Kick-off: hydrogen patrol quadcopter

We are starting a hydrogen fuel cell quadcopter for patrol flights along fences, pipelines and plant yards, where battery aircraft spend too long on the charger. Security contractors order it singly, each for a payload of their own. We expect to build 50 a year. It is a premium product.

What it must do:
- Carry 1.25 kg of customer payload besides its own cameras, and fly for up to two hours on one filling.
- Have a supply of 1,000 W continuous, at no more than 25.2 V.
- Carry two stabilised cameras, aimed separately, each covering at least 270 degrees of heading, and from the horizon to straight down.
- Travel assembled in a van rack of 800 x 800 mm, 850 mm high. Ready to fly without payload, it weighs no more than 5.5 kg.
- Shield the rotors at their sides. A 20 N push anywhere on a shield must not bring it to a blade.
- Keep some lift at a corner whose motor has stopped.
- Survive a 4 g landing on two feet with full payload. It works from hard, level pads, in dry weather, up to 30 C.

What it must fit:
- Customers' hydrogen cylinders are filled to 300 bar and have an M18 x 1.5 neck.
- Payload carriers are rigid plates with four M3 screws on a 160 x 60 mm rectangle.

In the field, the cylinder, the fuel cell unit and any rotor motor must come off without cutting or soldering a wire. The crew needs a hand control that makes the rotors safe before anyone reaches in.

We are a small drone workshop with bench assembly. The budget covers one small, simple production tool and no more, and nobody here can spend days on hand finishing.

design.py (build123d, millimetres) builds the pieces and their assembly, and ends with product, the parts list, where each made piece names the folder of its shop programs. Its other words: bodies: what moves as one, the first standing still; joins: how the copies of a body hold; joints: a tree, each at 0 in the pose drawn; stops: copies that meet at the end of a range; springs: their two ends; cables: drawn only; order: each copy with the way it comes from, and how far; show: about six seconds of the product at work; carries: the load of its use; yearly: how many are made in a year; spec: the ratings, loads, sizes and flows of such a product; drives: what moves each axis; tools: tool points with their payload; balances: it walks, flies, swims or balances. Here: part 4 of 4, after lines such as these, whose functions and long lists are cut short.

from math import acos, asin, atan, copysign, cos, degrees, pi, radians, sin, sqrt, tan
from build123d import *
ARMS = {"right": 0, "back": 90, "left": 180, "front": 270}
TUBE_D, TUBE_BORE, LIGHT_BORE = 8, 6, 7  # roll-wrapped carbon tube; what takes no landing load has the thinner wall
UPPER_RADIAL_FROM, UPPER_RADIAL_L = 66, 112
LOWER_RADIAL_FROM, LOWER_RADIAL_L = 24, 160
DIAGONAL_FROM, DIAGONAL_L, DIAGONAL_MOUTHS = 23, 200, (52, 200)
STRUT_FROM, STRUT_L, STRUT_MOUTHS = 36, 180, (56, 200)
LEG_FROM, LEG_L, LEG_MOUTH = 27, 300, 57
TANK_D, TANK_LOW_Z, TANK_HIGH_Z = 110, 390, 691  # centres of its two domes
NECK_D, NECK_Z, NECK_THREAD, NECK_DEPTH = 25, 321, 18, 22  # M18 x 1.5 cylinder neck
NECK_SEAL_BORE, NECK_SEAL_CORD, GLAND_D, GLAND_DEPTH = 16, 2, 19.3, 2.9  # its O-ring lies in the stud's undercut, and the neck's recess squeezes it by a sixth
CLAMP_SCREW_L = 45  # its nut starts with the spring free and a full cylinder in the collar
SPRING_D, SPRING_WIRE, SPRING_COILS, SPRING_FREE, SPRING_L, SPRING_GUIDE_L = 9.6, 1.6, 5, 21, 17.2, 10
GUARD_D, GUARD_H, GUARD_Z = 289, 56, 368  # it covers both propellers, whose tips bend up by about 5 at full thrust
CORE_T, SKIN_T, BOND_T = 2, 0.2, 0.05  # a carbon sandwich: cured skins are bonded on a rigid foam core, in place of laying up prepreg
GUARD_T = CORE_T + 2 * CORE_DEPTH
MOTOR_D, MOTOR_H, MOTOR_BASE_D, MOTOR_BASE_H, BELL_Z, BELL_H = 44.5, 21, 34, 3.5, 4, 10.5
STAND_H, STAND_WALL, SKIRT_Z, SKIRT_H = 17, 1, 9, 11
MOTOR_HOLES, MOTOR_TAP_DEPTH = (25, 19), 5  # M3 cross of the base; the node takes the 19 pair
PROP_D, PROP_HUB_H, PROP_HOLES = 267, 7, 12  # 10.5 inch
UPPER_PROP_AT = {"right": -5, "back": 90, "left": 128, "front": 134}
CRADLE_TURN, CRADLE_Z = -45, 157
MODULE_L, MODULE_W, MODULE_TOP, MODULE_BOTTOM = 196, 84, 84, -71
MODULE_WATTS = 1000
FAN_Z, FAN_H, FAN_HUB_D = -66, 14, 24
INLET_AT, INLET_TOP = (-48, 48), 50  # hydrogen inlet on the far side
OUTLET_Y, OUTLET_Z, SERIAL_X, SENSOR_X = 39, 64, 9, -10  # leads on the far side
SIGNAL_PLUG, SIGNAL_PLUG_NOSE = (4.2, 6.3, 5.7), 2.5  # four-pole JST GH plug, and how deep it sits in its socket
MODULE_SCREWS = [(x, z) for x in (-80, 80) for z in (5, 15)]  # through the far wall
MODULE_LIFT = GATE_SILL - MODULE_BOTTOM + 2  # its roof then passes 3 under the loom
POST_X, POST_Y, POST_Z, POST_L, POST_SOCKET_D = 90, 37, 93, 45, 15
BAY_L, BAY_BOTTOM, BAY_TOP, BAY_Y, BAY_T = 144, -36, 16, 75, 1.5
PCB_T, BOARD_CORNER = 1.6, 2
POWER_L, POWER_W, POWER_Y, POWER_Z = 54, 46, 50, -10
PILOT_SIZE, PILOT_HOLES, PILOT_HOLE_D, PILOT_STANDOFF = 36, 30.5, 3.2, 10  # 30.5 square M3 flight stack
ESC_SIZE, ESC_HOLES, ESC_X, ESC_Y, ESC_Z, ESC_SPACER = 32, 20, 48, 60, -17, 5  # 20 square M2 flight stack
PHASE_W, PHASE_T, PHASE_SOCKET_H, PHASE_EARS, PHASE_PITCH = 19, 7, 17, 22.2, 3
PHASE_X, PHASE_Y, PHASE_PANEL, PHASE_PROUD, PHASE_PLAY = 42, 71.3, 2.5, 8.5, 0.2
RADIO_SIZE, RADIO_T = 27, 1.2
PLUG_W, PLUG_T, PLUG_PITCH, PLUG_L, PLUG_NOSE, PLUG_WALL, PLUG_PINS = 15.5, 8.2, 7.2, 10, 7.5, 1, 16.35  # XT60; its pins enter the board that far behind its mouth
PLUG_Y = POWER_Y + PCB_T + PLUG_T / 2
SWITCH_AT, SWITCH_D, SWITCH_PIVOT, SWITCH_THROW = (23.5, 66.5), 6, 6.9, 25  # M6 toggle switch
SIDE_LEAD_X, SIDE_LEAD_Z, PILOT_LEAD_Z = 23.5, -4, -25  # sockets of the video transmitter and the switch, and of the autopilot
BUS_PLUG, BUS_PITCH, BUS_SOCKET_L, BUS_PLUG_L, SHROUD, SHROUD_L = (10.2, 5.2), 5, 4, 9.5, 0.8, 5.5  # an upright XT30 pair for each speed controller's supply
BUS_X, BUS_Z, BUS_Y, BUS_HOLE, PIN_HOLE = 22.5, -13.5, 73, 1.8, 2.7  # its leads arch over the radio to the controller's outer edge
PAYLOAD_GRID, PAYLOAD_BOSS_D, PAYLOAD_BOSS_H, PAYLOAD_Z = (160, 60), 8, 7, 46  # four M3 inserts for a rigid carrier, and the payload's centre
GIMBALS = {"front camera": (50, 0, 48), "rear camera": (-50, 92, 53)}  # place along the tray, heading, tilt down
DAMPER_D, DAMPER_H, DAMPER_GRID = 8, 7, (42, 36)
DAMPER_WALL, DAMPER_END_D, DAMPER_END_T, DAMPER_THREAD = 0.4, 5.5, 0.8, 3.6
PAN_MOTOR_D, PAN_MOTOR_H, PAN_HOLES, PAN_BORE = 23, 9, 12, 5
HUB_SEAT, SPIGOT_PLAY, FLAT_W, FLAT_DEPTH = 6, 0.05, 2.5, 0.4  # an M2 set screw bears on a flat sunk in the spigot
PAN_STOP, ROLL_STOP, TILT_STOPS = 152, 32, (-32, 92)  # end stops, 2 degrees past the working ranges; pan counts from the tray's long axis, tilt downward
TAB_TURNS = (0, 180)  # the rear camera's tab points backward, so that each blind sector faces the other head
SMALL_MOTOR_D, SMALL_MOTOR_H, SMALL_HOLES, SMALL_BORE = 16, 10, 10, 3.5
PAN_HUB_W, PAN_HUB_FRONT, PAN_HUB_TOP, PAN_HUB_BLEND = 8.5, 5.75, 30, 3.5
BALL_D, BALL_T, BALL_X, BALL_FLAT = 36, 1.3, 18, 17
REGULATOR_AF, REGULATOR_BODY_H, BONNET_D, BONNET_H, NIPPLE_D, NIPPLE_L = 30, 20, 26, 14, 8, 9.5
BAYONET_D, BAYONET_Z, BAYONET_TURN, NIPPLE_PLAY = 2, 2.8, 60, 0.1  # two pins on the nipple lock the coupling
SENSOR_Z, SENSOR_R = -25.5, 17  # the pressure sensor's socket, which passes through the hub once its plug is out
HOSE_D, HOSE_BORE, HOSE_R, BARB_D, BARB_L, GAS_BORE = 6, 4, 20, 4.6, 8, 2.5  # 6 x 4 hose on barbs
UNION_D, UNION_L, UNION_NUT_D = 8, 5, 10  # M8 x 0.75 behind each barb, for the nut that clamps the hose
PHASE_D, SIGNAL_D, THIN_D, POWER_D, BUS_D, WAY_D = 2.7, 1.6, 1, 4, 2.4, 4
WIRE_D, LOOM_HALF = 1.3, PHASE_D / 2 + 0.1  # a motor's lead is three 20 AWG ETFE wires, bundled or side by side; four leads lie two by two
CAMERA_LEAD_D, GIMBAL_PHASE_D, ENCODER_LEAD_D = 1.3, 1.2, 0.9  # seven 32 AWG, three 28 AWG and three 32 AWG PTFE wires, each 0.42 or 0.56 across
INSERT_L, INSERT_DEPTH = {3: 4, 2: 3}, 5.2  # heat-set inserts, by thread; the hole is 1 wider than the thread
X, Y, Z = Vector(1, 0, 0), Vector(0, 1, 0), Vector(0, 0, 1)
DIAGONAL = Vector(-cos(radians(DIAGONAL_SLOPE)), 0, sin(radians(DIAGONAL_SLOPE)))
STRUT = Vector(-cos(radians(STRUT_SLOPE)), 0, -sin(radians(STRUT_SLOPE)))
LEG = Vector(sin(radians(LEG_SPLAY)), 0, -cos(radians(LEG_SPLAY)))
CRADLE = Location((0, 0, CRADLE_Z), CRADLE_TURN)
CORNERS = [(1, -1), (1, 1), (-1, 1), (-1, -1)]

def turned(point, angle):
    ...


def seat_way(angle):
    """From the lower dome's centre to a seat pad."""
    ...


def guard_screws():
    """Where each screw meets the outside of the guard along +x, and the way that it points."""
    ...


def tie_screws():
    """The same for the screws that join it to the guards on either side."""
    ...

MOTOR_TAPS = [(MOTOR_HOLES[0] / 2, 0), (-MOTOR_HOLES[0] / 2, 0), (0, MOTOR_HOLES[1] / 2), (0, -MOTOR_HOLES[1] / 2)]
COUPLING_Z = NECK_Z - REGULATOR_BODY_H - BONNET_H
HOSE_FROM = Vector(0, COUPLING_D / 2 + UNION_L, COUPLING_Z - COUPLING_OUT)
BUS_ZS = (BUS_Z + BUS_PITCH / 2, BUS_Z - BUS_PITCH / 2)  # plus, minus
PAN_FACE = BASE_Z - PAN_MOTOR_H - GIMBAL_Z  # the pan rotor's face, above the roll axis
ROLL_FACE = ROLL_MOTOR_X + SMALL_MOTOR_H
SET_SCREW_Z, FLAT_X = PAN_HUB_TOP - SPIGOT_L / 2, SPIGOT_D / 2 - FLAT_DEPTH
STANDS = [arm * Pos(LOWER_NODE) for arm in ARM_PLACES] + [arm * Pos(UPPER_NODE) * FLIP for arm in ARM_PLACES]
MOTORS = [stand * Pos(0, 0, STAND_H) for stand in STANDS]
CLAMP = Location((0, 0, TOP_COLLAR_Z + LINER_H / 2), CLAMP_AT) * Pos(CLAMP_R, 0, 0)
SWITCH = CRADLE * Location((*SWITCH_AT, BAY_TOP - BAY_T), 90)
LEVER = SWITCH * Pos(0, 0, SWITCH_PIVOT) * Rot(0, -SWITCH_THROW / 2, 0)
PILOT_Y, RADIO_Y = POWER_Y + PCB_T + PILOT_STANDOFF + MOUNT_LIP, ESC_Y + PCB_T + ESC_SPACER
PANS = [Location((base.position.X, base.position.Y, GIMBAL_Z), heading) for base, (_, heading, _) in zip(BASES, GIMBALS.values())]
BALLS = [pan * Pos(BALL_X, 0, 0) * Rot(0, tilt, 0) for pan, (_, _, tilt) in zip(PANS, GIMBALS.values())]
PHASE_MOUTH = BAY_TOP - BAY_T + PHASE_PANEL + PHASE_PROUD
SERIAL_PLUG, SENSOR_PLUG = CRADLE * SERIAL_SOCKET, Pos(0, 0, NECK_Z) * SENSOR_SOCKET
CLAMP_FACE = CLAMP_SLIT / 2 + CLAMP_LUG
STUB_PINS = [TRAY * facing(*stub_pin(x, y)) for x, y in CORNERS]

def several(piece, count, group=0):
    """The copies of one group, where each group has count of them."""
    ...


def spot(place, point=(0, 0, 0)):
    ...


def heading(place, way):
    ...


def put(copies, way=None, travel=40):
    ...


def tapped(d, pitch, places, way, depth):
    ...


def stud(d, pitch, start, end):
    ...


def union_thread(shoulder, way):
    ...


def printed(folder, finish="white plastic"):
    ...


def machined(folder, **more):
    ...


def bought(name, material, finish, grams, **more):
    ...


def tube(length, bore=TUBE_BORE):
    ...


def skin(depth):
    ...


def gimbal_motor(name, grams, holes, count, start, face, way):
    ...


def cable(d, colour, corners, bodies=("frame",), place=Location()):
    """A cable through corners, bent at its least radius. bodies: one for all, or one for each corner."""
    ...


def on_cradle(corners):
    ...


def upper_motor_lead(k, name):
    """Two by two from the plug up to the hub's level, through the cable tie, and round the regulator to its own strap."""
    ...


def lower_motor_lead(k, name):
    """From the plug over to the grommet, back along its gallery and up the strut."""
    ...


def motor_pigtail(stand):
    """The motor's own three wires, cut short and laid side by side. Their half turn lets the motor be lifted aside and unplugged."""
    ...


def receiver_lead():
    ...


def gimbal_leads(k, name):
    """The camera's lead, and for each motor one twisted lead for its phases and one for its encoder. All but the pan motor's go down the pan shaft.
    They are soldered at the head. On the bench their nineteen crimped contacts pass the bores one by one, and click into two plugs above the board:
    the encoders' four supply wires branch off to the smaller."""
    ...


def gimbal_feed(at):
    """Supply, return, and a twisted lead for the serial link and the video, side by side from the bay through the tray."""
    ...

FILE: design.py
def bay_leads():
    board, pilot, esc, radio, edge = POWER_Y + PCB_T, PILOT_Y + 3.4, ESC_Y + PCB_T, RADIO_Y + RADIO_T / 2, ESC_X - RADIO_SIZE / 2
    low, plug, (switch_x, switch_y) = POWER_Z - PILOT_SIZE / 2, POWER_Z + POWER_W / 2 + PLUG_L, SWITCH_AT
    pad, signal_z, top = ESC_X + ESC_SIZE / 2 - 1, ESC_Z - ESC_SIZE / 2 + 1.4, ESC_Z + ESC_SIZE / 2
    runs = [(POWER_D, colour, [(x, OUTLET_Y, OUTLET_Z), (x, PLUG_Y, OUTLET_Z), (x, PLUG_Y, plug)]) for x, colour in ((-PLUG_PITCH / 2, "red"), (PLUG_PITCH / 2, "black"))]
    runs += [(SIGNAL_D, "grey", [(SERIAL_X, OUTLET_Y + SIGNAL_PLUG[2] - SIGNAL_PLUG_NOSE, OUTLET_Z), (SERIAL_X, pilot, OUTLET_Z), (SERIAL_X, pilot, POWER_Z + PILOT_SIZE / 2)])]
    for s in (-1, 1):  # each speed controller's supply, its commands, and four flat leads to its phase socket
        runs += [(BUS_D, colour, [(s * BUS_X, board + BUS_SOCKET_L + BUS_PLUG_L, z), (s * BUS_X, BUS_Y, z), (s * pad, BUS_Y, z), (s * pad, esc, z)])
                 for z, colour in zip(BUS_ZS, ("red", "black"))]
        runs += [(THIN_D, "white", [(s * PILOT_SIZE / 2, pilot, -20), (s * 29, pilot, -20), (s * 29, esc + 8.5, signal_z), (s * ESC_X, esc + 8.5, signal_z), (s * ESC_X, esc + 4.3, signal_z)])]
        for across, row in CORNERS:
            x, y = s * PHASE_X + across * 1.5 * PHASE_PITCH, PHASE_Y + row * PHASE_PITCH / 2
            runs += [(WIRE_D, "black", [(x, y, PHASE_MOUTH - PHASE_SOCKET_H), (x, y, top + 1.5 - row), (x, esc, top - 1.5 - 0.8 * row)])]
    runs += [(THIN_D, "white", [(PILOT_SIZE / 2, pilot, -6.5), (30, pilot, -6.5), (30, radio, ESC_Z), (edge, radio, ESC_Z)]),
             (THIN_D, "white", [(-SIDE_LEAD_X, board + 4, SIDE_LEAD_Z), (-SIDE_LEAD_X, esc, SIDE_LEAD_Z), (-30, radio, -6.5), (-30, radio, ESC_Z), (-edge, radio, ESC_Z)]),
             (THIN_D, "white", [(-SIDE_LEAD_X, board + 4, PILOT_LEAD_Z), (-SIDE_LEAD_X, board + 9, PILOT_LEAD_Z), (-SIDE_LEAD_X, pilot, low - 3.5), (0, pilot, low - 3.5), (0, pilot, low)])]
    terminal = BAY_TOP - BAY_T - 13.9
    runs += [(ENCODER_LEAD_D, colour, [(switch_x, y, terminal), (switch_x, y, z), (SIDE_LEAD_X, board + 4, z)])
             for y, z, colour in ((switch_y - 4.7, SIDE_LEAD_Z + 0.5, "red"), (switch_y, SIDE_LEAD_Z - 0.5, "black"))]
    return [cable(d, colour, corners, place=CRADLE) for d, colour, corners in runs]


def sensor_lead():
    start, level, y = spot(SENSOR_PLUG, Z * (SIGNAL_PLUG[2] - SIGNAL_PLUG_NOSE)), NECK_Z + SENSOR_Z - CRADLE_Z, OUTLET_Y + 9
    return cable(SIGNAL_D, "grey", [start, *on_cradle([(0, SENSOR_R + 15, level), (SENSOR_X, y, level - 18), (SENSOR_X, y, OUTLET_Z), (SENSOR_X, OUTLET_Y, OUTLET_Z)])])


ROTOR_NAMES = [f"{level} {name} rotor" for level in ("lower", "upper") for name in ARMS]
MOTOR = "brushless outrunner motor 4006, 44.5 x 21, 380 KV, 25.2 V 16 A, shaft 4, lead cut short"
MODULE = f"air-cooled fuel cell power module {MODULE_WATTS} W, 19.6 to 25.2 V, with brushless fan motor, valves, output fuse, battery protection and thermistor"
PAN_MOTOR = "brushless gimbal motor 1804, 9 V 1 A, hollow shaft, with magnetic encoder"
SMALL_MOTOR = "brushless gimbal motor 1205, 9 V 1 A, hollow shaft, with magnetic encoder"
TOGGLE = "miniature locking lever switch, pull to unlock, on-off, single pole, gold contacts, bush M6 x 0.75, 28 V 0.4 VA"
OUT = heading(CRADLE, Y)  # out of the bay


def motor_parts(k):
    return [f"Motor {part}-{k + 1}" for part in ("base", "stator", "bell", "cap")] + several("Motor bearing", 2, k)


def yoke_screw_names(k, seat):
    return several("Yoke screw", 2, 2 * seat + k)

def gimbal_steps(k):
    """A gimbal is built, wired and plugged on the bench, and goes under the tray whole."""
    n, forward, left = k + 1, heading(PANS[k], X), heading(PANS[k], Y)
    lens = heading(BALLS[k], X)
    mount = [put([f"Gimbal base-{n}"]), put([f"Pan stator-{n}", f"Pan rotor-{n}"], -Z), put(several("Pan motor screw", 4, k), Z),
             put([f"Pan shaft-{n}"], -Z), put([f"Pan stop-{n}"], -Z), put(several("Shaft screw", 3, k), -Z), put([f"Gimbal board-{n}"], Z), put(several("Board screw", 4, k), Z)]
    elbow = [put([f"Roll arm-{n}"]), put([f"Tilt pin-{n}"], left, 20), put([f"Roll bush-{n}"], -forward)]
    head = [put([f"Pan arm-{n}"]), put(several("Roll pin", 2, k), forward), put([f"Pan bush-{n}"], Z),
            put([f"Roll stator-{n}", f"Roll rotor-{n}"], forward), put(yoke_screw_names(k, 0), -forward),
            {"group": f"elbow {n}", "steps": elbow}, put([f"@elbow {n}"], forward, 60), put(yoke_screw_names(k, 1), forward, 50), put([f"Tilt stator-{n}", f"Tilt rotor-{n}"], left, 50),
            put(yoke_screw_names(k, 2), -left), put([f"Motor shell-{n}"], left), put(yoke_screw_names(k, 3), left), put([f"Cushion-{n}"], left), put([f"Camera-{n}"], left),
            put([f"Cover shell-{n}"], left), put(several("Shell screw", 2, k), left), put([f"Bezel-{n}"], lens), put([f"Window-{n}"], lens)]
    gimbal = [*mount, {"group": f"head {n}", "steps": head}, put([f"@head {n}"], -Z), put([f"Hub screw-{n}"], forward)]
    return [{"group": f"gimbal {n}", "steps": gimbal}, put([f"@gimbal {n}"], -Z),
            *[{"put": [screw], "path": [-Z * 10, OUT * side * 60]} for screw, (_, side) in zip(several("Damper screw", 4, k), CORNERS)],
            *[put(several(f"Snubber {piece}", 2, k), -Z, 15) for piece in ("sleeve", "washer", "screw")]]


def guard_steps(k, angle):
    n = k + 1
    bushes = [put([f"{piece}-{4 * k + j + 1}"], turned(way, angle), 10) for piece, screws in (("Saddle bush", guard_screws()), ("Tie bush", tie_screws())) for j, (_, way) in enumerate(screws)]
    return [{"group": f"guard {n}", "steps": [put([f"Guard-{n}"]), *bushes, put([f"Outer skin-{n}"], Z, GUARD_H + 2), put([f"Inner skin-{n}"], Z, GUARD_H + 2)]}, put([f"@guard {n}"], turned(X, angle), 60)]


def controller_steps(k):
    """A speed controller comes with its phase socket and its supply plug on their leads, and the socket slides into its notch as it goes in."""
    n = k + 1
    steps = [put([f"Speed controller-{n}"]), {"put": [f"Bus capacitor-{n}"], "path": [-OUT * 3, Z * 30]}]
    return [{"group": f"controller {n}", "steps": steps}, put([f"@controller {n}"], OUT), put([f"Phase socket-{n}"], OUT)]


def on_stand(copies, k, lift):
    """What goes on a lower stand comes straight down; what goes under an upper node comes down beside it."""
    return put(copies, Z, 90) if k < 4 else {"put": copies, "path": [-Z * lift, heading(STANDS[k], Y) * 50, Z * 260]}


def stand_steps(k):
    """A stand and its sleeves are bonded on a node once its tubes and wires are in."""
    return [on_stand([f"Motor stand-{k + 1}"], k, 3), put(several("Motor sleeve", 2, k), heading(STANDS[k], Z), 25)]


def plug_steps(k):
    """The motor is plugged in while it lies beside its stand, and the pair is folded down into the pocket."""
    n = k + 1
    pair = [put([f"Motor socket-{n}"]), put([f"Motor plug-{n}"], heading(STANDS[k], X))]
    return [on_stand([f"Lead cover-{n}"], k, SKIRT_H), {"group": f"motor lead {n}", "steps": pair}, on_stand([f"@motor lead {n}"], k, STAND_H)]


def assembly_order():
    arms = [(k, k + 1, turned(X, a), a) for k, a in enumerate(ARMS.values())]
    screws = [(4 * k + j + 1, -turned(way, a)) for k, _, _, a in arms for j, (_, way) in enumerate(guard_screws())]
    power = [put(["Cradle-1"]), put(several("Stack insert", 4) + several("Bay insert", 12), OUT, 50), put(["Loom grommet-1", *several("Lead grommet", 2)], Z),
             {"group": "board", "steps": [put(["Power board-1"]), put(["Power socket-1", *several("Bus socket", 2)], OUT)]}, put(["@board"], OUT), put(several("Standoff", 4), OUT),
             {"put": ["Arming switch-1", "Arming switch lever-1"], "path": [-Z * 9.5, heading(LEVER, -Z) * 12, OUT * 40]},
             {"put": ["Switch nut-1"], "path": [Z * 7.5, heading(LEVER, Z) * 14]},
             {"group": "pilot", "steps": [put(["Autopilot-1"]), put(several("Autopilot grommet", 4), OUT)]}, put(["@pilot"], OUT), put(several("Autopilot screw", 4), OUT)]
    steps = [put(["Basket-1"])]
    steps += [put([f"Guard insert-{n}"], way) for n, way in screws]
    steps += [put(several("Latch insert", 2), -Y), put(["Guide strip-1"], Z, 30)]
    steps += [{"put": [f"Seat pad-{n}"], "path": [-seat_way(a) * 10, Z * 150]} for _, n, _, a in arms]
    for _, n, out, _ in arms:
        steps += [put([f"Lower radial-{n}"], out, 60), put([f"Lower node-{n}"], out, 60)]
    steps += [put(["Strut-1"], STRUT, 40), {"group": "power", "steps": power}, put(["@power"], STRUT, 120)]
    steps += [put([f"Strut-{n}"], -turned(STRUT, a), 240) for _, n, _, a in arms[1:]]
    for k, _, _, a in arms:
        steps += guard_steps(k, a) + [put([f"Guard screw-{j}"], way) for j, way in screws[4 * k:4 * k + 4]]
    steps += [put(several("Guard tie", 4), Z, 60)]
    for k, _, _, a in arms:
        way = turned(tie_screws()[0][1], a)
        steps += [put(several("Tie screw", 2, k), -way), put(several("Tie nut", 2, k), way)]
    for k, n, _, _ in arms:
        steps += [*stand_steps(k), *plug_steps(k), put(motor_parts(k), Z, 90), put(several("Motor washer", 2, k), -Z, 80), put(several("Motor screw", 2, k), -Z, 80),
                  put([f"Lower propeller-{n}"], Z, 60), put(several("Propeller screw", 2, k), Z, 60)]
    for _, n, out, _ in arms:
        steps += [put([f"Upper radial-{n}"], out, 60), put([f"Upper node-{n}"], out, 60)]
    collar = [put(["Top collar-1"]), put(["Liner-1"], Z, 30), put(["Satellite receiver-1"], Z)]
    steps += [put(["Diagonal-1"], DIAGONAL, 50), {"group": "collar", "steps": collar}, put(["@collar"], DIAGONAL, 50)]
    steps += [put([f"Diagonal-{n}"], -turned(DIAGONAL, a), 240) for _, n, _, a in arms[1:]]
    for (k, n, out, _), blade in zip(arms, UPPER_PROP_AT.values()):
        aside = max(turned(Y, blade), turned(-Y, blade), key=lambda way: way.dot(out + X / 100))  # square to the blades, from under the node
        rotor = [put(motor_parts(k + 4)), put([f"Upper propeller-{n}"], -Z), put(several("Propeller screw", 2, k + 4), -Z)]
        steps += [*stand_steps(k + 4), *plug_steps(k + 4), {"group": f"rotor {n}", "steps": rotor},
                  {"put": [f"@rotor {n}"], "path": [-Z * (SKIRT_Z + SKIRT_H + 1 - STAND_H), aside * 45, Z * 260]},
                  put(several("Motor washer", 2, k + 4), Z, 60), put(several("Motor screw", 2, k + 4), Z, 60)]
    steps += [*controller_steps(0), *controller_steps(1), put(several("Spacer", 8), OUT), put(["Video transmitter-1", "Radio-1"], OUT), put(several("Stack screw", 8), OUT),
              put(several("Bus plug", 2), OUT)]
    tray = [put(["Tray-1"]), put(several("Tray insert", 8) + several("Payload insert", 4) + several("Snubber insert", 4), -Z),
            *[put([f"Stub {piece}-{k + 1}"], heading(place, Z), 25) for k, place in enumerate(STUB_PINS) for piece in ("insert", "screw")],
            put(several("Damper", 8), -Z), *gimbal_steps(0), *gimbal_steps(1)]
    steps += [put(several("Post", 4), -Z, 60), {"group": "payload", "steps": tray}, put(["@payload"], -Z, 60)]
    for _, n, _, a in arms:
        steps += [put([f"Leg-{n}"], turned(LEG, a), 60), put([f"Foot-{n}"], turned(LEG, a))]
    module = [f"Module {part}-1" for part in ("frame", "stack", "cover", "board", "battery", "duct", "fan")]
    steps += [{"put": ["Cable tie-1"], "in_place": "tied"}, put(["Bay lid-1"], OUT), put(several("Lid screw", 4), OUT), put(several("Phase plug", 2), Z, 20),
              {"put": module, "path": [Z * MODULE_LIFT, heading(CRADLE, -X) * 400]}, put(several("Module screw", 4), OUT), put(["Power plug-1"], Z, 80), put(["Serial plug-1"], OUT)]
    regulator = [put(["Regulator-1"]), put(["Neck seal-1"], Z, 25), put(["Coupling seal-1"], -Z, 10)]
    gas, along = [put(["Cylinder-1"]), {"group": "regulator", "steps": regulator}, put(["@regulator"], -Z)], heading(CLAMP, -Y)
    return steps + [{"group": "gas", "steps": gas}, put(["@gas"], Z, 400), put(several("Latch screw", 2), Y, 60),
                    {"put": ["Clamp spring-1"], "path": [along * (SPRING_GUIDE_L + 1), Z * 40]}, put(["Clamp washer-1"], -along, 20), put(["Clamp screw-1"], -along, CLAMP_SCREW_L + 5),
                    *[{"put": [copy], "path": [along * way, Z * 40]} for copy, way in (("Spring seat-1", 13), ("Clamp nut-1", 12))], put(["Sensor plug-1"], OUT, 20),
                    {"put": ["Coupling-1"], "turn": {"at": Z * COUPLING_Z, "axis": Z, "angle": -BAYONET_TURN}, "path": [-Z * (NIPPLE_L + 1), heading(CRADLE, X) * 150]},
                    put(["Hose nut-1"], Y), put(["Hose nut-2"], Z),
                    {"put": ["Hose-1"], "in_place": "threaded"}]  # the hose goes through its loose nuts and is pushed on the barbs before they are tightened


def joins():
    bonds = {"Diagonal": ("Upper node-{}", "Top collar-1"), "Upper radial": ("Upper node-{}", "Basket-1"), "Lower radial": ("Lower node-{}", "Basket-1"),
             "Strut": ("Lower node-{}", "Cradle-1"), "Leg": ("Lower node-{}", "Foot-{}"), "Post": ("Cradle-1", "Tray-1"), "Seat pad": ("Basket-1",)}
    found = [[f"{piece}-{n}", other.format(n), "glue"] for piece, others in bonds.items() for other in others for n in range(1, 5)]
    found += [[copy, f"Guard-{k + 1}", "glue"] for k in range(4)
              for piece, count in (("Outer skin", 1), ("Inner skin", 1), ("Saddle bush", 4), ("Tie bush", 4)) for copy in several(piece, count, k)]
    for k, name in enumerate(ROTOR_NAMES):
        node, stand = f"{name[:5].title()} node-{k % 4 + 1}", f"Motor stand-{k + 1}"
        found += [[stand, node, "glue"], *[[copy, host, "glue"] for copy in several("Motor sleeve", 2, k) for host in (node, stand)], [f"Motor plug-{k + 1}", f"Motor socket-{k + 1}", "press"]]
    inserts = (("Guard", 16, "Basket-1"), ("Latch", 2, "Basket-1"), ("Stack", 4, "Cradle-1"), ("Bay", 12, "Cradle-1"),
               ("Tray", 8, "Tray-1"), ("Payload", 4, "Tray-1"), ("Stub", 4, "Tray-1"), ("Snubber", 4, "Tray-1"))
    found += [[copy, host, "press"] for piece, count, host in inserts for copy in several(f"{piece} insert", count)]  # knurled, and melted in
    found += [["Liner-1", "Top collar-1", "glue"], ["Top collar-1", "Liner-1", "clamp"], ["Liner-1", "Cylinder-1", "press"],  # the collar's screw clamps the cylinder through the liner
              ["Coupling-1", "Regulator-1", "snap"],  # the bayonet's pins ride over its nibs
              ["Serial plug-1", "Module cover-1", "press"], ["Sensor plug-1", "Regulator-1", "press"],  # both latch
              ["Hose-1", "Coupling-1", "press"], ["Hose-1", "Module frame-1", "press"], ["Guide strip-1", "Basket-1", "glue"], ["Satellite receiver-1", "Top collar-1", "glue"],
              ["Power socket-1", "Power board-1", "solder"], ["Power plug-1", "Power socket-1", "press"], ["Cable tie-1", "Basket-1", "tie"]]
    for n in (1, 2):
        found += [[f"Cushion-{n}", f"Motor shell-{n}", "glue"], [f"Bezel-{n}", f"Motor shell-{n}", "glue"], [f"Window-{n}", f"Bezel-{n}", "glue"],
                  [f"Pan bush-{n}", f"Pan arm-{n}", "press"], [f"Roll bush-{n}", f"Roll arm-{n}", "press"], [f"Tilt pin-{n}", f"Roll arm-{n}", "press"],
                  *[[pin, f"Pan arm-{n}", "press"] for pin in several("Roll pin", 2, n - 1)],
                  [f"Bus capacitor-{n}", f"Speed controller-{n}", "solder"], [f"Phase plug-{n}", f"Phase socket-{n}", "snap"],
                  [f"Bus socket-{n}", "Power board-1", "solder"], [f"Bus plug-{n}", f"Bus socket-{n}", "press"]]
    return found


bodies = {"frame": ["Basket-1"], "fan": ["Module fan-1"], "arming lever": ["Arming switch lever-1"]}
joints = [{"name": "fan", "type": "hinge", "on": "frame", "moves": "fan", "at": spot(CRADLE, (0, 0, FAN_Z)), "axis": Z},
          {"name": "arming", "type": "hinge", "on": "frame", "moves": "arming lever", "at": spot(SWITCH, Z * SWITCH_PIVOT), "axis": heading(SWITCH, Y), "range": [0, SWITCH_THROW],
           "holds_by": ["Arming switch lever-1", "Arming switch-1"]}]
drives = [{"joint": "fan", "by": ["Module duct-1", "Module fan-1"], "rated": 0.02, "peak": 0.03, "speed": 126000}]
stops = []
for k, name in enumerate(ROTOR_NAMES):
    bodies[name] = [f"Motor bell-{k + 1}", f"Motor cap-{k + 1}", f"{name[:5].title()} propeller-{k % 4 + 1}", *several("Propeller screw", 2, k)]
    joints.append({"name": name, "type": "hinge", "on": "frame", "moves": name, "at": MOTORS[k].position, "axis": Z if k >= 4 else -Z})
    drives.append({"joint": name, "by": [f"Motor stator-{k + 1}", f"Motor bell-{k + 1}"], "rated": 0.19, "peak": 0.28, "speed": 45000})  # 0.025 N m/A at 8 and 11.5 A
for k, (name, (_, bearing, tilt)) in enumerate(GIMBALS.items()):
    n, pan, skew = k + 1, PANS[k], bearing - TAB_TURNS[k] - CRADLE_TURN
    bodies[f"{name} pan"] = ([f"{piece}-{n}" for piece in ("Pan rotor", "Pan shaft", "Pan stop", "Pan arm", "Pan bush", "Hub screw", "Roll stator")]
                             + several("Shaft screw", 3, k) + several("Roll pin", 2, k) + yoke_screw_names(k, 0))
    bodies[f"{name} roll"] = [f"{piece}-{n}" for piece in ("Roll rotor", "Roll arm", "Roll bush", "Tilt pin", "Tilt stator")] + yoke_screw_names(k, 1) + yoke_screw_names(k, 2)
    bodies[f"{name} tilt"] = [f"{piece}-{n}" for piece in ("Tilt rotor", "Motor shell", "Cover shell", "Camera", "Cushion", "Bezel", "Window")] + yoke_screw_names(k, 3) + several("Shell screw", 2, k)
    meet = {"pan": [[f"Pan stop-{n}", f"Gimbal base-{n}"]] * 2, "roll": [[f"Roll arm-{n}", pin] for pin in several("Roll pin", 2, k)[::-1]], "tilt": [[f"Motor shell-{n}", f"Tilt pin-{n}"]] * 2}
    for axis, on, at, way, span, rated, peak in (("pan", "frame", Z * PAN_FACE, Z, [-PAN_STOP - skew, PAN_STOP - skew], 0.02, 0.04),
                                                 ("roll", f"{name} pan", X * ROLL_FACE, X, [-ROLL_STOP, ROLL_STOP], 0.006, 0.015),
                                                 ("tilt", f"{name} roll", (BALL_X, -BALL_FLAT, 0), -Y, [tilt - TILT_STOPS[1], tilt - TILT_STOPS[0]], 0.006, 0.015)):
        joints.append({"name": f"{name} {axis}", "type": "hinge", "on": on, "moves": f"{name} {axis}", "at": spot(pan, at), "axis": heading(pan, way), "range": span})
        drives.append({"joint": f"{name} {axis}", "by": [f"{axis.title()} stator-{n}", f"{axis.title()} rotor-{n}"], "rated": rated, "peak": peak, "speed": 90})
        stops += [{"joint": f"{name} {axis}", "at": end, "between": pair} for end, pair in zip(span, meet[axis])]


def patrol(turns, front, rear):
    aims = {f"{name} {axis}": value for name, aim in zip(GIMBALS, (front, rear)) for axis, value in zip(("pan", "roll", "tilt"), aim)}
    return {"move": {**{name: 360 * turns for name in [*ROTOR_NAMES, "fan"]}, **aims}, "seconds": 1.5, "steady": True}


product = {
    "name": "Hydrogen fuel cell patrol multirotor",
    "yearly": 50,
    "pieces": {
        "Basket": printed("basket"), "Top collar": printed("top_collar"), "Upper node": printed("upper_node"), "Lower node": printed("lower_node"),
        "Guard tie": printed("guard_tie"), "Cradle": printed("cradle"), "Bay lid": printed("bay_lid"), "Tray": printed("tray"),
        "Motor stand": printed("motor_stand", "grey plastic"), "Lead cover": printed("lead_cover", "black plastic"), "Gimbal base": printed("gimbal_base", "black plastic"),
        "Clamp spring": {"folder": "clamp_spring", "material": "spring steel", "finish": "zinc steel"},
        "Motor shell": printed("motor_shell", "light grey plastic"), "Cover shell": printed("cover_shell", "light grey plastic"), "Bezel": printed("bezel", "black plastic"),
        "Guard": {"folder": "guard", "material": "foam", "finish": "white plastic"},  # rigid PMI foam of 110 kg/m3
        "Liner": {"folder": "liner", "material": "rubber EPDM", "finish": "black rubber"},
        "Guide strip": {"folder": "guide_strip", "material": "rubber EPDM", "finish": "black rubber"},
        "Cushion": {"folder": "cushion", "material": "foam", "finish": "black rubber"},
        "Seat pad": {"folder": "seat_pad", "material": "rubber EPDM", "finish": "black rubber"},
        "Foot": {"folder": "foot", "material": "TPU", "finish": "black rubber"},
        "Pan shaft": machined("pan_shaft"), "Roll arm": machined("roll_arm"), "Pan stop": {"folder": "pan_stop", "material": "aluminium 5052-H32", "finish": "black anodised"},
        "Pan arm": machined("pan_arm", threads=tapped(2, 0.4, [(PAN_HUB_FRONT, 0, SET_SCREW_Z)], -X, PAN_HUB_FRONT - HUB_SEAT / 2)),
        "Power board": {"folder": "power_board", "material": "FR4", "finish": "green plastic"},
        "Gimbal board": {"folder": "gimbal_board", "material": "FR4", "finish": "green plastic"},

        "Diagonal": tube(DIAGONAL_L, LIGHT_BORE), "Upper radial": tube(UPPER_RADIAL_L, LIGHT_BORE), "Lower radial": tube(LOWER_RADIAL_L),
        "Strut": tube(STRUT_L), "Leg": tube(LEG_L), "Post": tube(POST_L, LIGHT_BORE),
        "Outer skin": skin(0), "Inner skin": skin(GUARD_T - SKIN_T),
        "Saddle bush": bought("round spacer M3 x 2, bore 3.2, outside 6, nylon", "PA6", "white plastic", 0.05),
        "Tie bush": bought("round spacer M2 x 2, bore 2.2, outside 5, nylon", "PA6", "white plastic", 0.04),
        "Motor sleeve": bought("round spacer M3 x 20, bore 3.2, outside 5, aluminium", "aluminium", "aluminium", 0.63),
        "Snubber sleeve": bought("round spacer M3 x 5, bore 3.2, outside 5, nylon", "PA6", "white plastic", 0.07),
        **{piece: bought("large washer ISO7093 M3, 9 x 0.8", "steel", "zinc steel", 0.35) for piece in ("Spring seat", "Snubber washer")},
        "Motor base": bought(MOTOR, "aluminium 7075", "aluminium", 7, threads=tapped(3, 0.5, MOTOR_TAPS, Z, MOTOR_TAP_DEPTH)),
        "Motor stator": bought(MOTOR, "copper on silicon steel", "copper", 29),
        "Motor bearing": bought(MOTOR, "bearing steel", "steel", 1),
        "Motor bell": bought(MOTOR, "steel and neodymium", "black paint", 14),
        "Motor cap": bought(MOTOR, "aluminium and steel", "aluminium", 7, threads=tapped(3, 0.5, [(s * PROP_HOLES / 2, 0, MOTOR_H) for s in (-1, 1)], -Z, 6.5)),
        "Upper propeller": bought("carbon propeller 10.5 x 6, anticlockwise", "carbon fibre", "dark grey plastic", 12),
        "Lower propeller": bought("carbon propeller 10.5 x 6.5, clockwise", "carbon fibre", "dark grey plastic", 12),
        "Cylinder": bought("hydrogen cylinder 3 l, 300 bar, carbon-wrapped aluminium, neck M18 x 1.5 with O-ring seat", "carbon fibre on aluminium", "chrome", 1360,
                           threads=tapped(NECK_THREAD, 1.5, [(0, 0, NECK_Z + GLAND_DEPTH - TANK_LOW_Z)], Z, NECK_DEPTH + 1)),
        "Regulator": bought("hydrogen regulator 300 to 0.5 bar, with shut-off, fill port, pressure sensor, relief valve and burst disc", "aluminium", "aluminium", 250,
                            threads=stud(NECK_THREAD, 1.5, GLAND_DEPTH, NECK_DEPTH)),
        "Coupling": bought("bayonet elbow coupling for 6 x 4 hose", "acetal", "black plastic", 4,
                           threads=union_thread(HOSE_FROM - Z * COUPLING_Z, Y)),
        "Hose nut": bought("knurled union nut M8 x 0.75 for 6 x 4 hose", "aluminium", "aluminium", 1, threads=tapped(UNION_D, 0.75, [(0, 0, 0.5 - UNION_L)], Z, UNION_L + 0.5)),
        "Hose": bought("polyurethane hose 6 x 4", "TPU", "black rubber", 2.3, flexible=True, tube=HOSE_D),
        "Module frame": bought(MODULE, "PPS-GF40", "black plastic", 150,
                               threads=tapped(3, 0.5, [(x, MODULE_W / 2, z) for x, z in MODULE_SCREWS], -Y, 8) + union_thread((*INLET_AT, INLET_TOP), Z)),
        "Module stack": bought(MODULE, "coated stainless steel", "steel", 700),
        "Module cover": bought(MODULE, "PC-ABS V0", "#3c3a39 plastic", 65),
        "Module board": bought(MODULE, "FR4", "black plastic", 130),
        "Module battery": bought(MODULE, "lithium polymer", "blue plastic", 230),
        "Module duct": bought(MODULE, "PC-ABS V0", "#6e6967 plastic", 58),
        "Module fan": bought(MODULE, "PBT-GF30", "black plastic", 12),
        "Autopilot": bought("autopilot 5 V 1.5 W with inertial unit and barometer under foam, 30.5 square", "FR4", "blue plastic", 11),
        "Autopilot grommet": bought("silicone grommet for a 4 mm hole, 4 x 3, 1.6 mm board", "silicone", "blue rubber", 0.12, flexible=True),
        "Speed controller": bought("four-channel brushless speed controller 4 x 20 A, 35 V, supply current limit set to 25 A, 20 square", "FR4", "black plastic", 9),
        "Bus capacitor": bought("hybrid polymer capacitor 330 uF 35 V, 10 x 12.5, 4 A ripple", "aluminium", "aluminium", 1.5),
        "Phase socket": bought("Micro-Fit+ twelve-pole panel housing with crimp contacts, 3 mm pitch, 13 A", "copper alloy in PA66", "black plastic", 3),
        "Phase plug": bought("Micro-Fit+ twelve-pole latching housing with crimp contacts, 3 mm pitch, 13 A", "copper alloy in PA66", "black plastic", 2.5),
        "Motor socket": bought("MR30 three-pole cable socket, 15 A", "brass in PA6", "yellow plastic", 1.2),
        "Motor plug": bought("MR30 three-pole cable plug, 15 A", "brass in PA6", "yellow plastic", 1.2),
        "Bus socket": bought("XT30 upright board socket, 30 A", "brass in PA6", "yellow plastic", 0.9), "Bus plug": bought("XT30 plug, 30 A", "brass in PA6", "yellow plastic", 0.9),
        **{f"{lead} plug": bought("JST GH plug, four poles", "PBT", "white plastic", 0.2) for lead in ("Serial", "Sensor")},
        "Radio": bought("control and telemetry radio 5 V 0.5 W, 20 square", "FR4", "blue plastic", 5),
        "Video transmitter": bought("two-input video transmitter 9 V 3 W, 20 square", "FR4", "red plastic", 6),
        "Satellite receiver": bought("satellite receiver with compass, 5 V 0.3 W", "FR4 and ceramic", "white plastic", 10),
        "Power socket": bought("XT60 right-angle board socket, 60 A", "brass in PA6", "yellow plastic", 4),
        "Power plug": bought("XT60 plug, 60 A", "PA6", "yellow plastic", 4),
        "Arming switch": bought(TOGGLE, "brass and thermoset", "nickel plated", 3, threads=stud(SWITCH_D, 0.75, 0.5, 9)),
        "Arming switch lever": bought(TOGGLE, "brass", "chrome", 0.9),
        "Switch nut": bought("panel nut M6 x 0.75, 8 across flats", "brass", "nickel plated", 0.4, threads=tapped(SWITCH_D, 0.75, [(0, 0, 0)], Z, 2)),
        "Damper": bought("hollow silicone ball damper 8 x 7 M2, 20 Shore A, 0.5 N/mm, stud and tapped hole", "silicone", "grey rubber", 0.4,
                         threads=stud(2, 0.4, DAMPER_H, DAMPER_H + INSERT_L[2]) + tapped(2, 0.4, [(0, 0, 0)], Z, DAMPER_THREAD)),
        "Pan stator": gimbal_motor(PAN_MOTOR, 7, PAN_HOLES, 4, 45, 0, Z), "Pan rotor": gimbal_motor(PAN_MOTOR, 5, PAN_HOLES, 3, 60, PAN_MOTOR_H, -Z),
        **{f"{axis} stator": gimbal_motor(SMALL_MOTOR, 3.5, SMALL_HOLES, 2, 0, 0, Z) for axis in ("Roll", "Tilt")},
        **{f"{axis} rotor": gimbal_motor(SMALL_MOTOR, 2.5, SMALL_HOLES, 2, 0, SMALL_MOTOR_H, -Z) for axis in ("Roll", "Tilt")},
        "Camera": bought("camera module 14 x 14 with lens and inertial sensor, 9 V 0.8 W", "plastic and glass", "black plastic", 4),
        "Window": bought("glass window 15 x 0.7", "glass", "clear", 0.3),
        "Standoff": bought("male-female hexagon standoff M3 x 10 + 6, 5.5 across flats, aluminium", "aluminium", "aluminium", 0.7,
                           threads=stud(3, 0.5, 0, -6) + tapped(3, 0.5, [(0, 0, PILOT_STANDOFF)], -Z, 6)),
        "Spacer": bought("round spacer M2 x 5, bore 2.2, outside 4, nylon", "PA6", "white plastic", 0.05),
        "Loom grommet": bought("rubber grommet for a 10 mm hole, 10 x 7, 1.5 mm panel", "rubber", "black rubber", 0.52, flexible=True),
        "Lead grommet": bought("rubber grommet for a 5 mm hole, 5 x 3, 1.5 mm panel", "rubber", "black rubber", 0.19, flexible=True),
        "Pan bush": bought("rubber cable bush 6.2 x 4.4 x 1", "rubber", "black rubber", 0.02), "Roll bush": bought("rubber cable bush 4.2 x 3.5 x 1.8", "rubber", "black rubber", 0.01),
        "Cable tie": bought("cable tie 2.5 x 100, nylon, 80 N", "PA66", "black plastic", 0.3, flexible=True),
        "Guard screw": {"bought": "ISO7380 M3x6", "finish": "white paint"}, "Tie screw": {"bought": "ISO7045 M2x10", "finish": "white paint"},
        "Tie nut": {"bought": "ISO10511 M2", "finish": "white paint"},
        # Screws in metal threads take thread locker. A motor screw, with its washer captive on it, is tightened to 0.9 N m on its sleeve.
        # The clamp's lock nut is run on until the spring is 17.2 long on an empty cylinder, or 14.2 on a full one; the liner then grips with over 180 N. Other M3 heads on plastic take 0.12 N m.
        # The neck seal is of 90 Shore EPDM for 300 bar hydrogen, and is renewed whenever the regulator comes out.
        **{piece: {"bought": size} for piece, size in {
            **{f"{piece} insert": "INSERT M3x4" for piece in ("Guard", "Latch", "Stack", "Payload", "Stub", "Snubber")}, "Bay insert": "INSERT M2x3", "Tray insert": "INSERT M2x3",
            "Hub screw": "ISO4026 M2x3", "Autopilot screw": "ISO7380 M3x10", "Module screw": "ISO7380 M3x10", "Propeller screw": "ISO7380 M3x12", "Stub screw": "ISO7380 M3x16",
            "Motor screw": "ISO4762 M3x25", "Motor washer": "ISO7089 M3", "Clamp screw": "ISO4762 M3x45", "Clamp washer": "ISO7089 M3", "Clamp nut": "ISO10511 M3",
            "Latch screw": "ISO4762 M3x40", "Snubber screw": "ISO7380 M3x10", "Neck seal": "ORING 16x2",
            "Coupling seal": "ORING 5.5x1.5", "Roll pin": "ISO2338 2x16", "Tilt pin": "ISO2338 2x12", "Stack screw": "ISO4762 M2x12",
            "Lid screw": "ISO7045 M2x5", "Damper screw": "ISO4762 M2x6", "Pan motor screw": "ISO7045 M1.6x5", "Shaft screw": "ISO7045 M1.6x5",
            "Yoke screw": "ISO7045 M1.6x5", "Board screw": "TAPPING 2.2x6.5", "Shell screw": "TAPPING 1.7x8"}.items()},
    },
    "bodies": bodies,
    "joins": joins(),
    "joints": joints,
    "stops": stops,
    "springs": [{"copy": "Clamp spring-1", "from": ["frame", spot(CLAMP, -Y * CLAMP_FACE)], "to": ["frame", spot(CLAMP, -Y * (CLAMP_FACE + SPRING_L))]}],
    # The stack alone carries the hover, and recharges the battery. Climbs, gusts and the last of the full payload draw on the battery:
    # the autopilot reads it by the serial lead, and lands when it is half spent.
    "drives": drives,
    "tools": [{"on": "Tray-1", "at": [0, 0, PAYLOAD_Z], "payload_kg": 1.25}],
    "balances": True,
    # Rails. Source: fuel cell module with its battery, 19.6 to 25.2 V, 1,000 W steady and 1,200 W peak, 54 A at most, by two 12 AWG leads
    #   and a 60 A XT60 plug to the power board, where a 26 V surge clamp sits.
    #   Motor bus, 54 A: shunts and transistor switch on the power board; an XT30 plug and two 14 AWG leads to each speed controller, which has 330 uF across them.
    #   5 V, 2 A: converter on the power board behind a 1 A fuse, always on; autopilot, and from it the radio and the satellite receiver.
    #   9 V, 1 A: converter on the motor bus behind a 1 A fuse, for the video transmitter alone.
    #   Gimbal feeds, 1.6 A each: the motor bus through a 2 A fuse and 2 A Pico-Clasp plugs; each gimbal board makes its own 9 V, 3 A.
    # Rotor motors, 11.5 A peak each: upper four from speed controller 1, through the loom, the basket's straps and the upper radials; lower four from
    #   speed controller 2, under the ledge and through the struts. Each controller has a latching 13 A plug in the bay's roof, and each motor a 15 A MR30 pair in
    #   its stand, so either is changed without drawing a wire. The truss's own 20 AWG ETFE wires, three to a motor, are laid in one by one with bare ends,
    #   each fitting threaded before it is bonded, and get their contacts last.
    #   Any motor may take its peak while the aircraft turns, but each controller holds its four to 25 A together, and the autopilot, which reads the
    #   shunts, holds all eight to 1,200 W. A flat lead brings its commands.
    # Gimbal motors, 1 A peak each: three bridge drivers on each gimbal board. Each motor has a three-core lead for its phases and one for its encoder.
    #   The roll, tilt and camera leads pass through the hollow shafts, which they twist in between the end stops, to plugs of 15 and 4 poles.
    # Fan and gas valves: the module's own board, which reads the regulator's pressure sensor and reports to the autopilot by a serial lead. Both leads
    #   are unplugged from outside, before the cylinder or the module comes out.
    # Stop: the arming switch opens the transistor switch, which cuts the motor bus, the gimbals and the video transmitter. There are no brakes.
    "cables": [*[lead(k, name) for lead in (upper_motor_lead, lower_motor_lead) for k, name in enumerate(ARMS)],
               *[wire for stand in STANDS for wire in motor_pigtail(stand)], receiver_lead(), sensor_lead(), *bay_leads(),
               *[run for k, (name, (at, _, _)) in enumerate(GIMBALS.items()) for run in gimbal_feed(at) + gimbal_leads(k, name)]],
    "order": assembly_order(),
    "show": [{"move": {"arming": SWITCH_THROW}, "seconds": 0.3}, patrol(3, (-80, 20, 45), (70, -20, 50)), patrol(6, (-110, -20, 60), (-40, 20, 20)),
             patrol(9, (20, 0, -30), (-100, 0, -30)), patrol(12, (0, 0, 0), (0, 0, 0))],
    "carries": [{"on": ["Tray-1"], "newtons": 12.3}],
    "spec": {"size": [700, 700, 746], "grams": 4400,
             "volts": 25.2, "watts": MODULE_WATTS, "run_hours": 2,
             "loads": [{"on": f"{level} node-1", "newtons": 14, "way": Z} for level in ("Upper", "Lower")],  # one rotor at full thrust
             "flows": [{"of": "hydrogen", "bar": 0.5, "in": [0, 0, NECK_Z + NECK_DEPTH - 2], "out": spot(CRADLE, (INLET_AT[0], 0, 37)), "bore": 2}]},
}
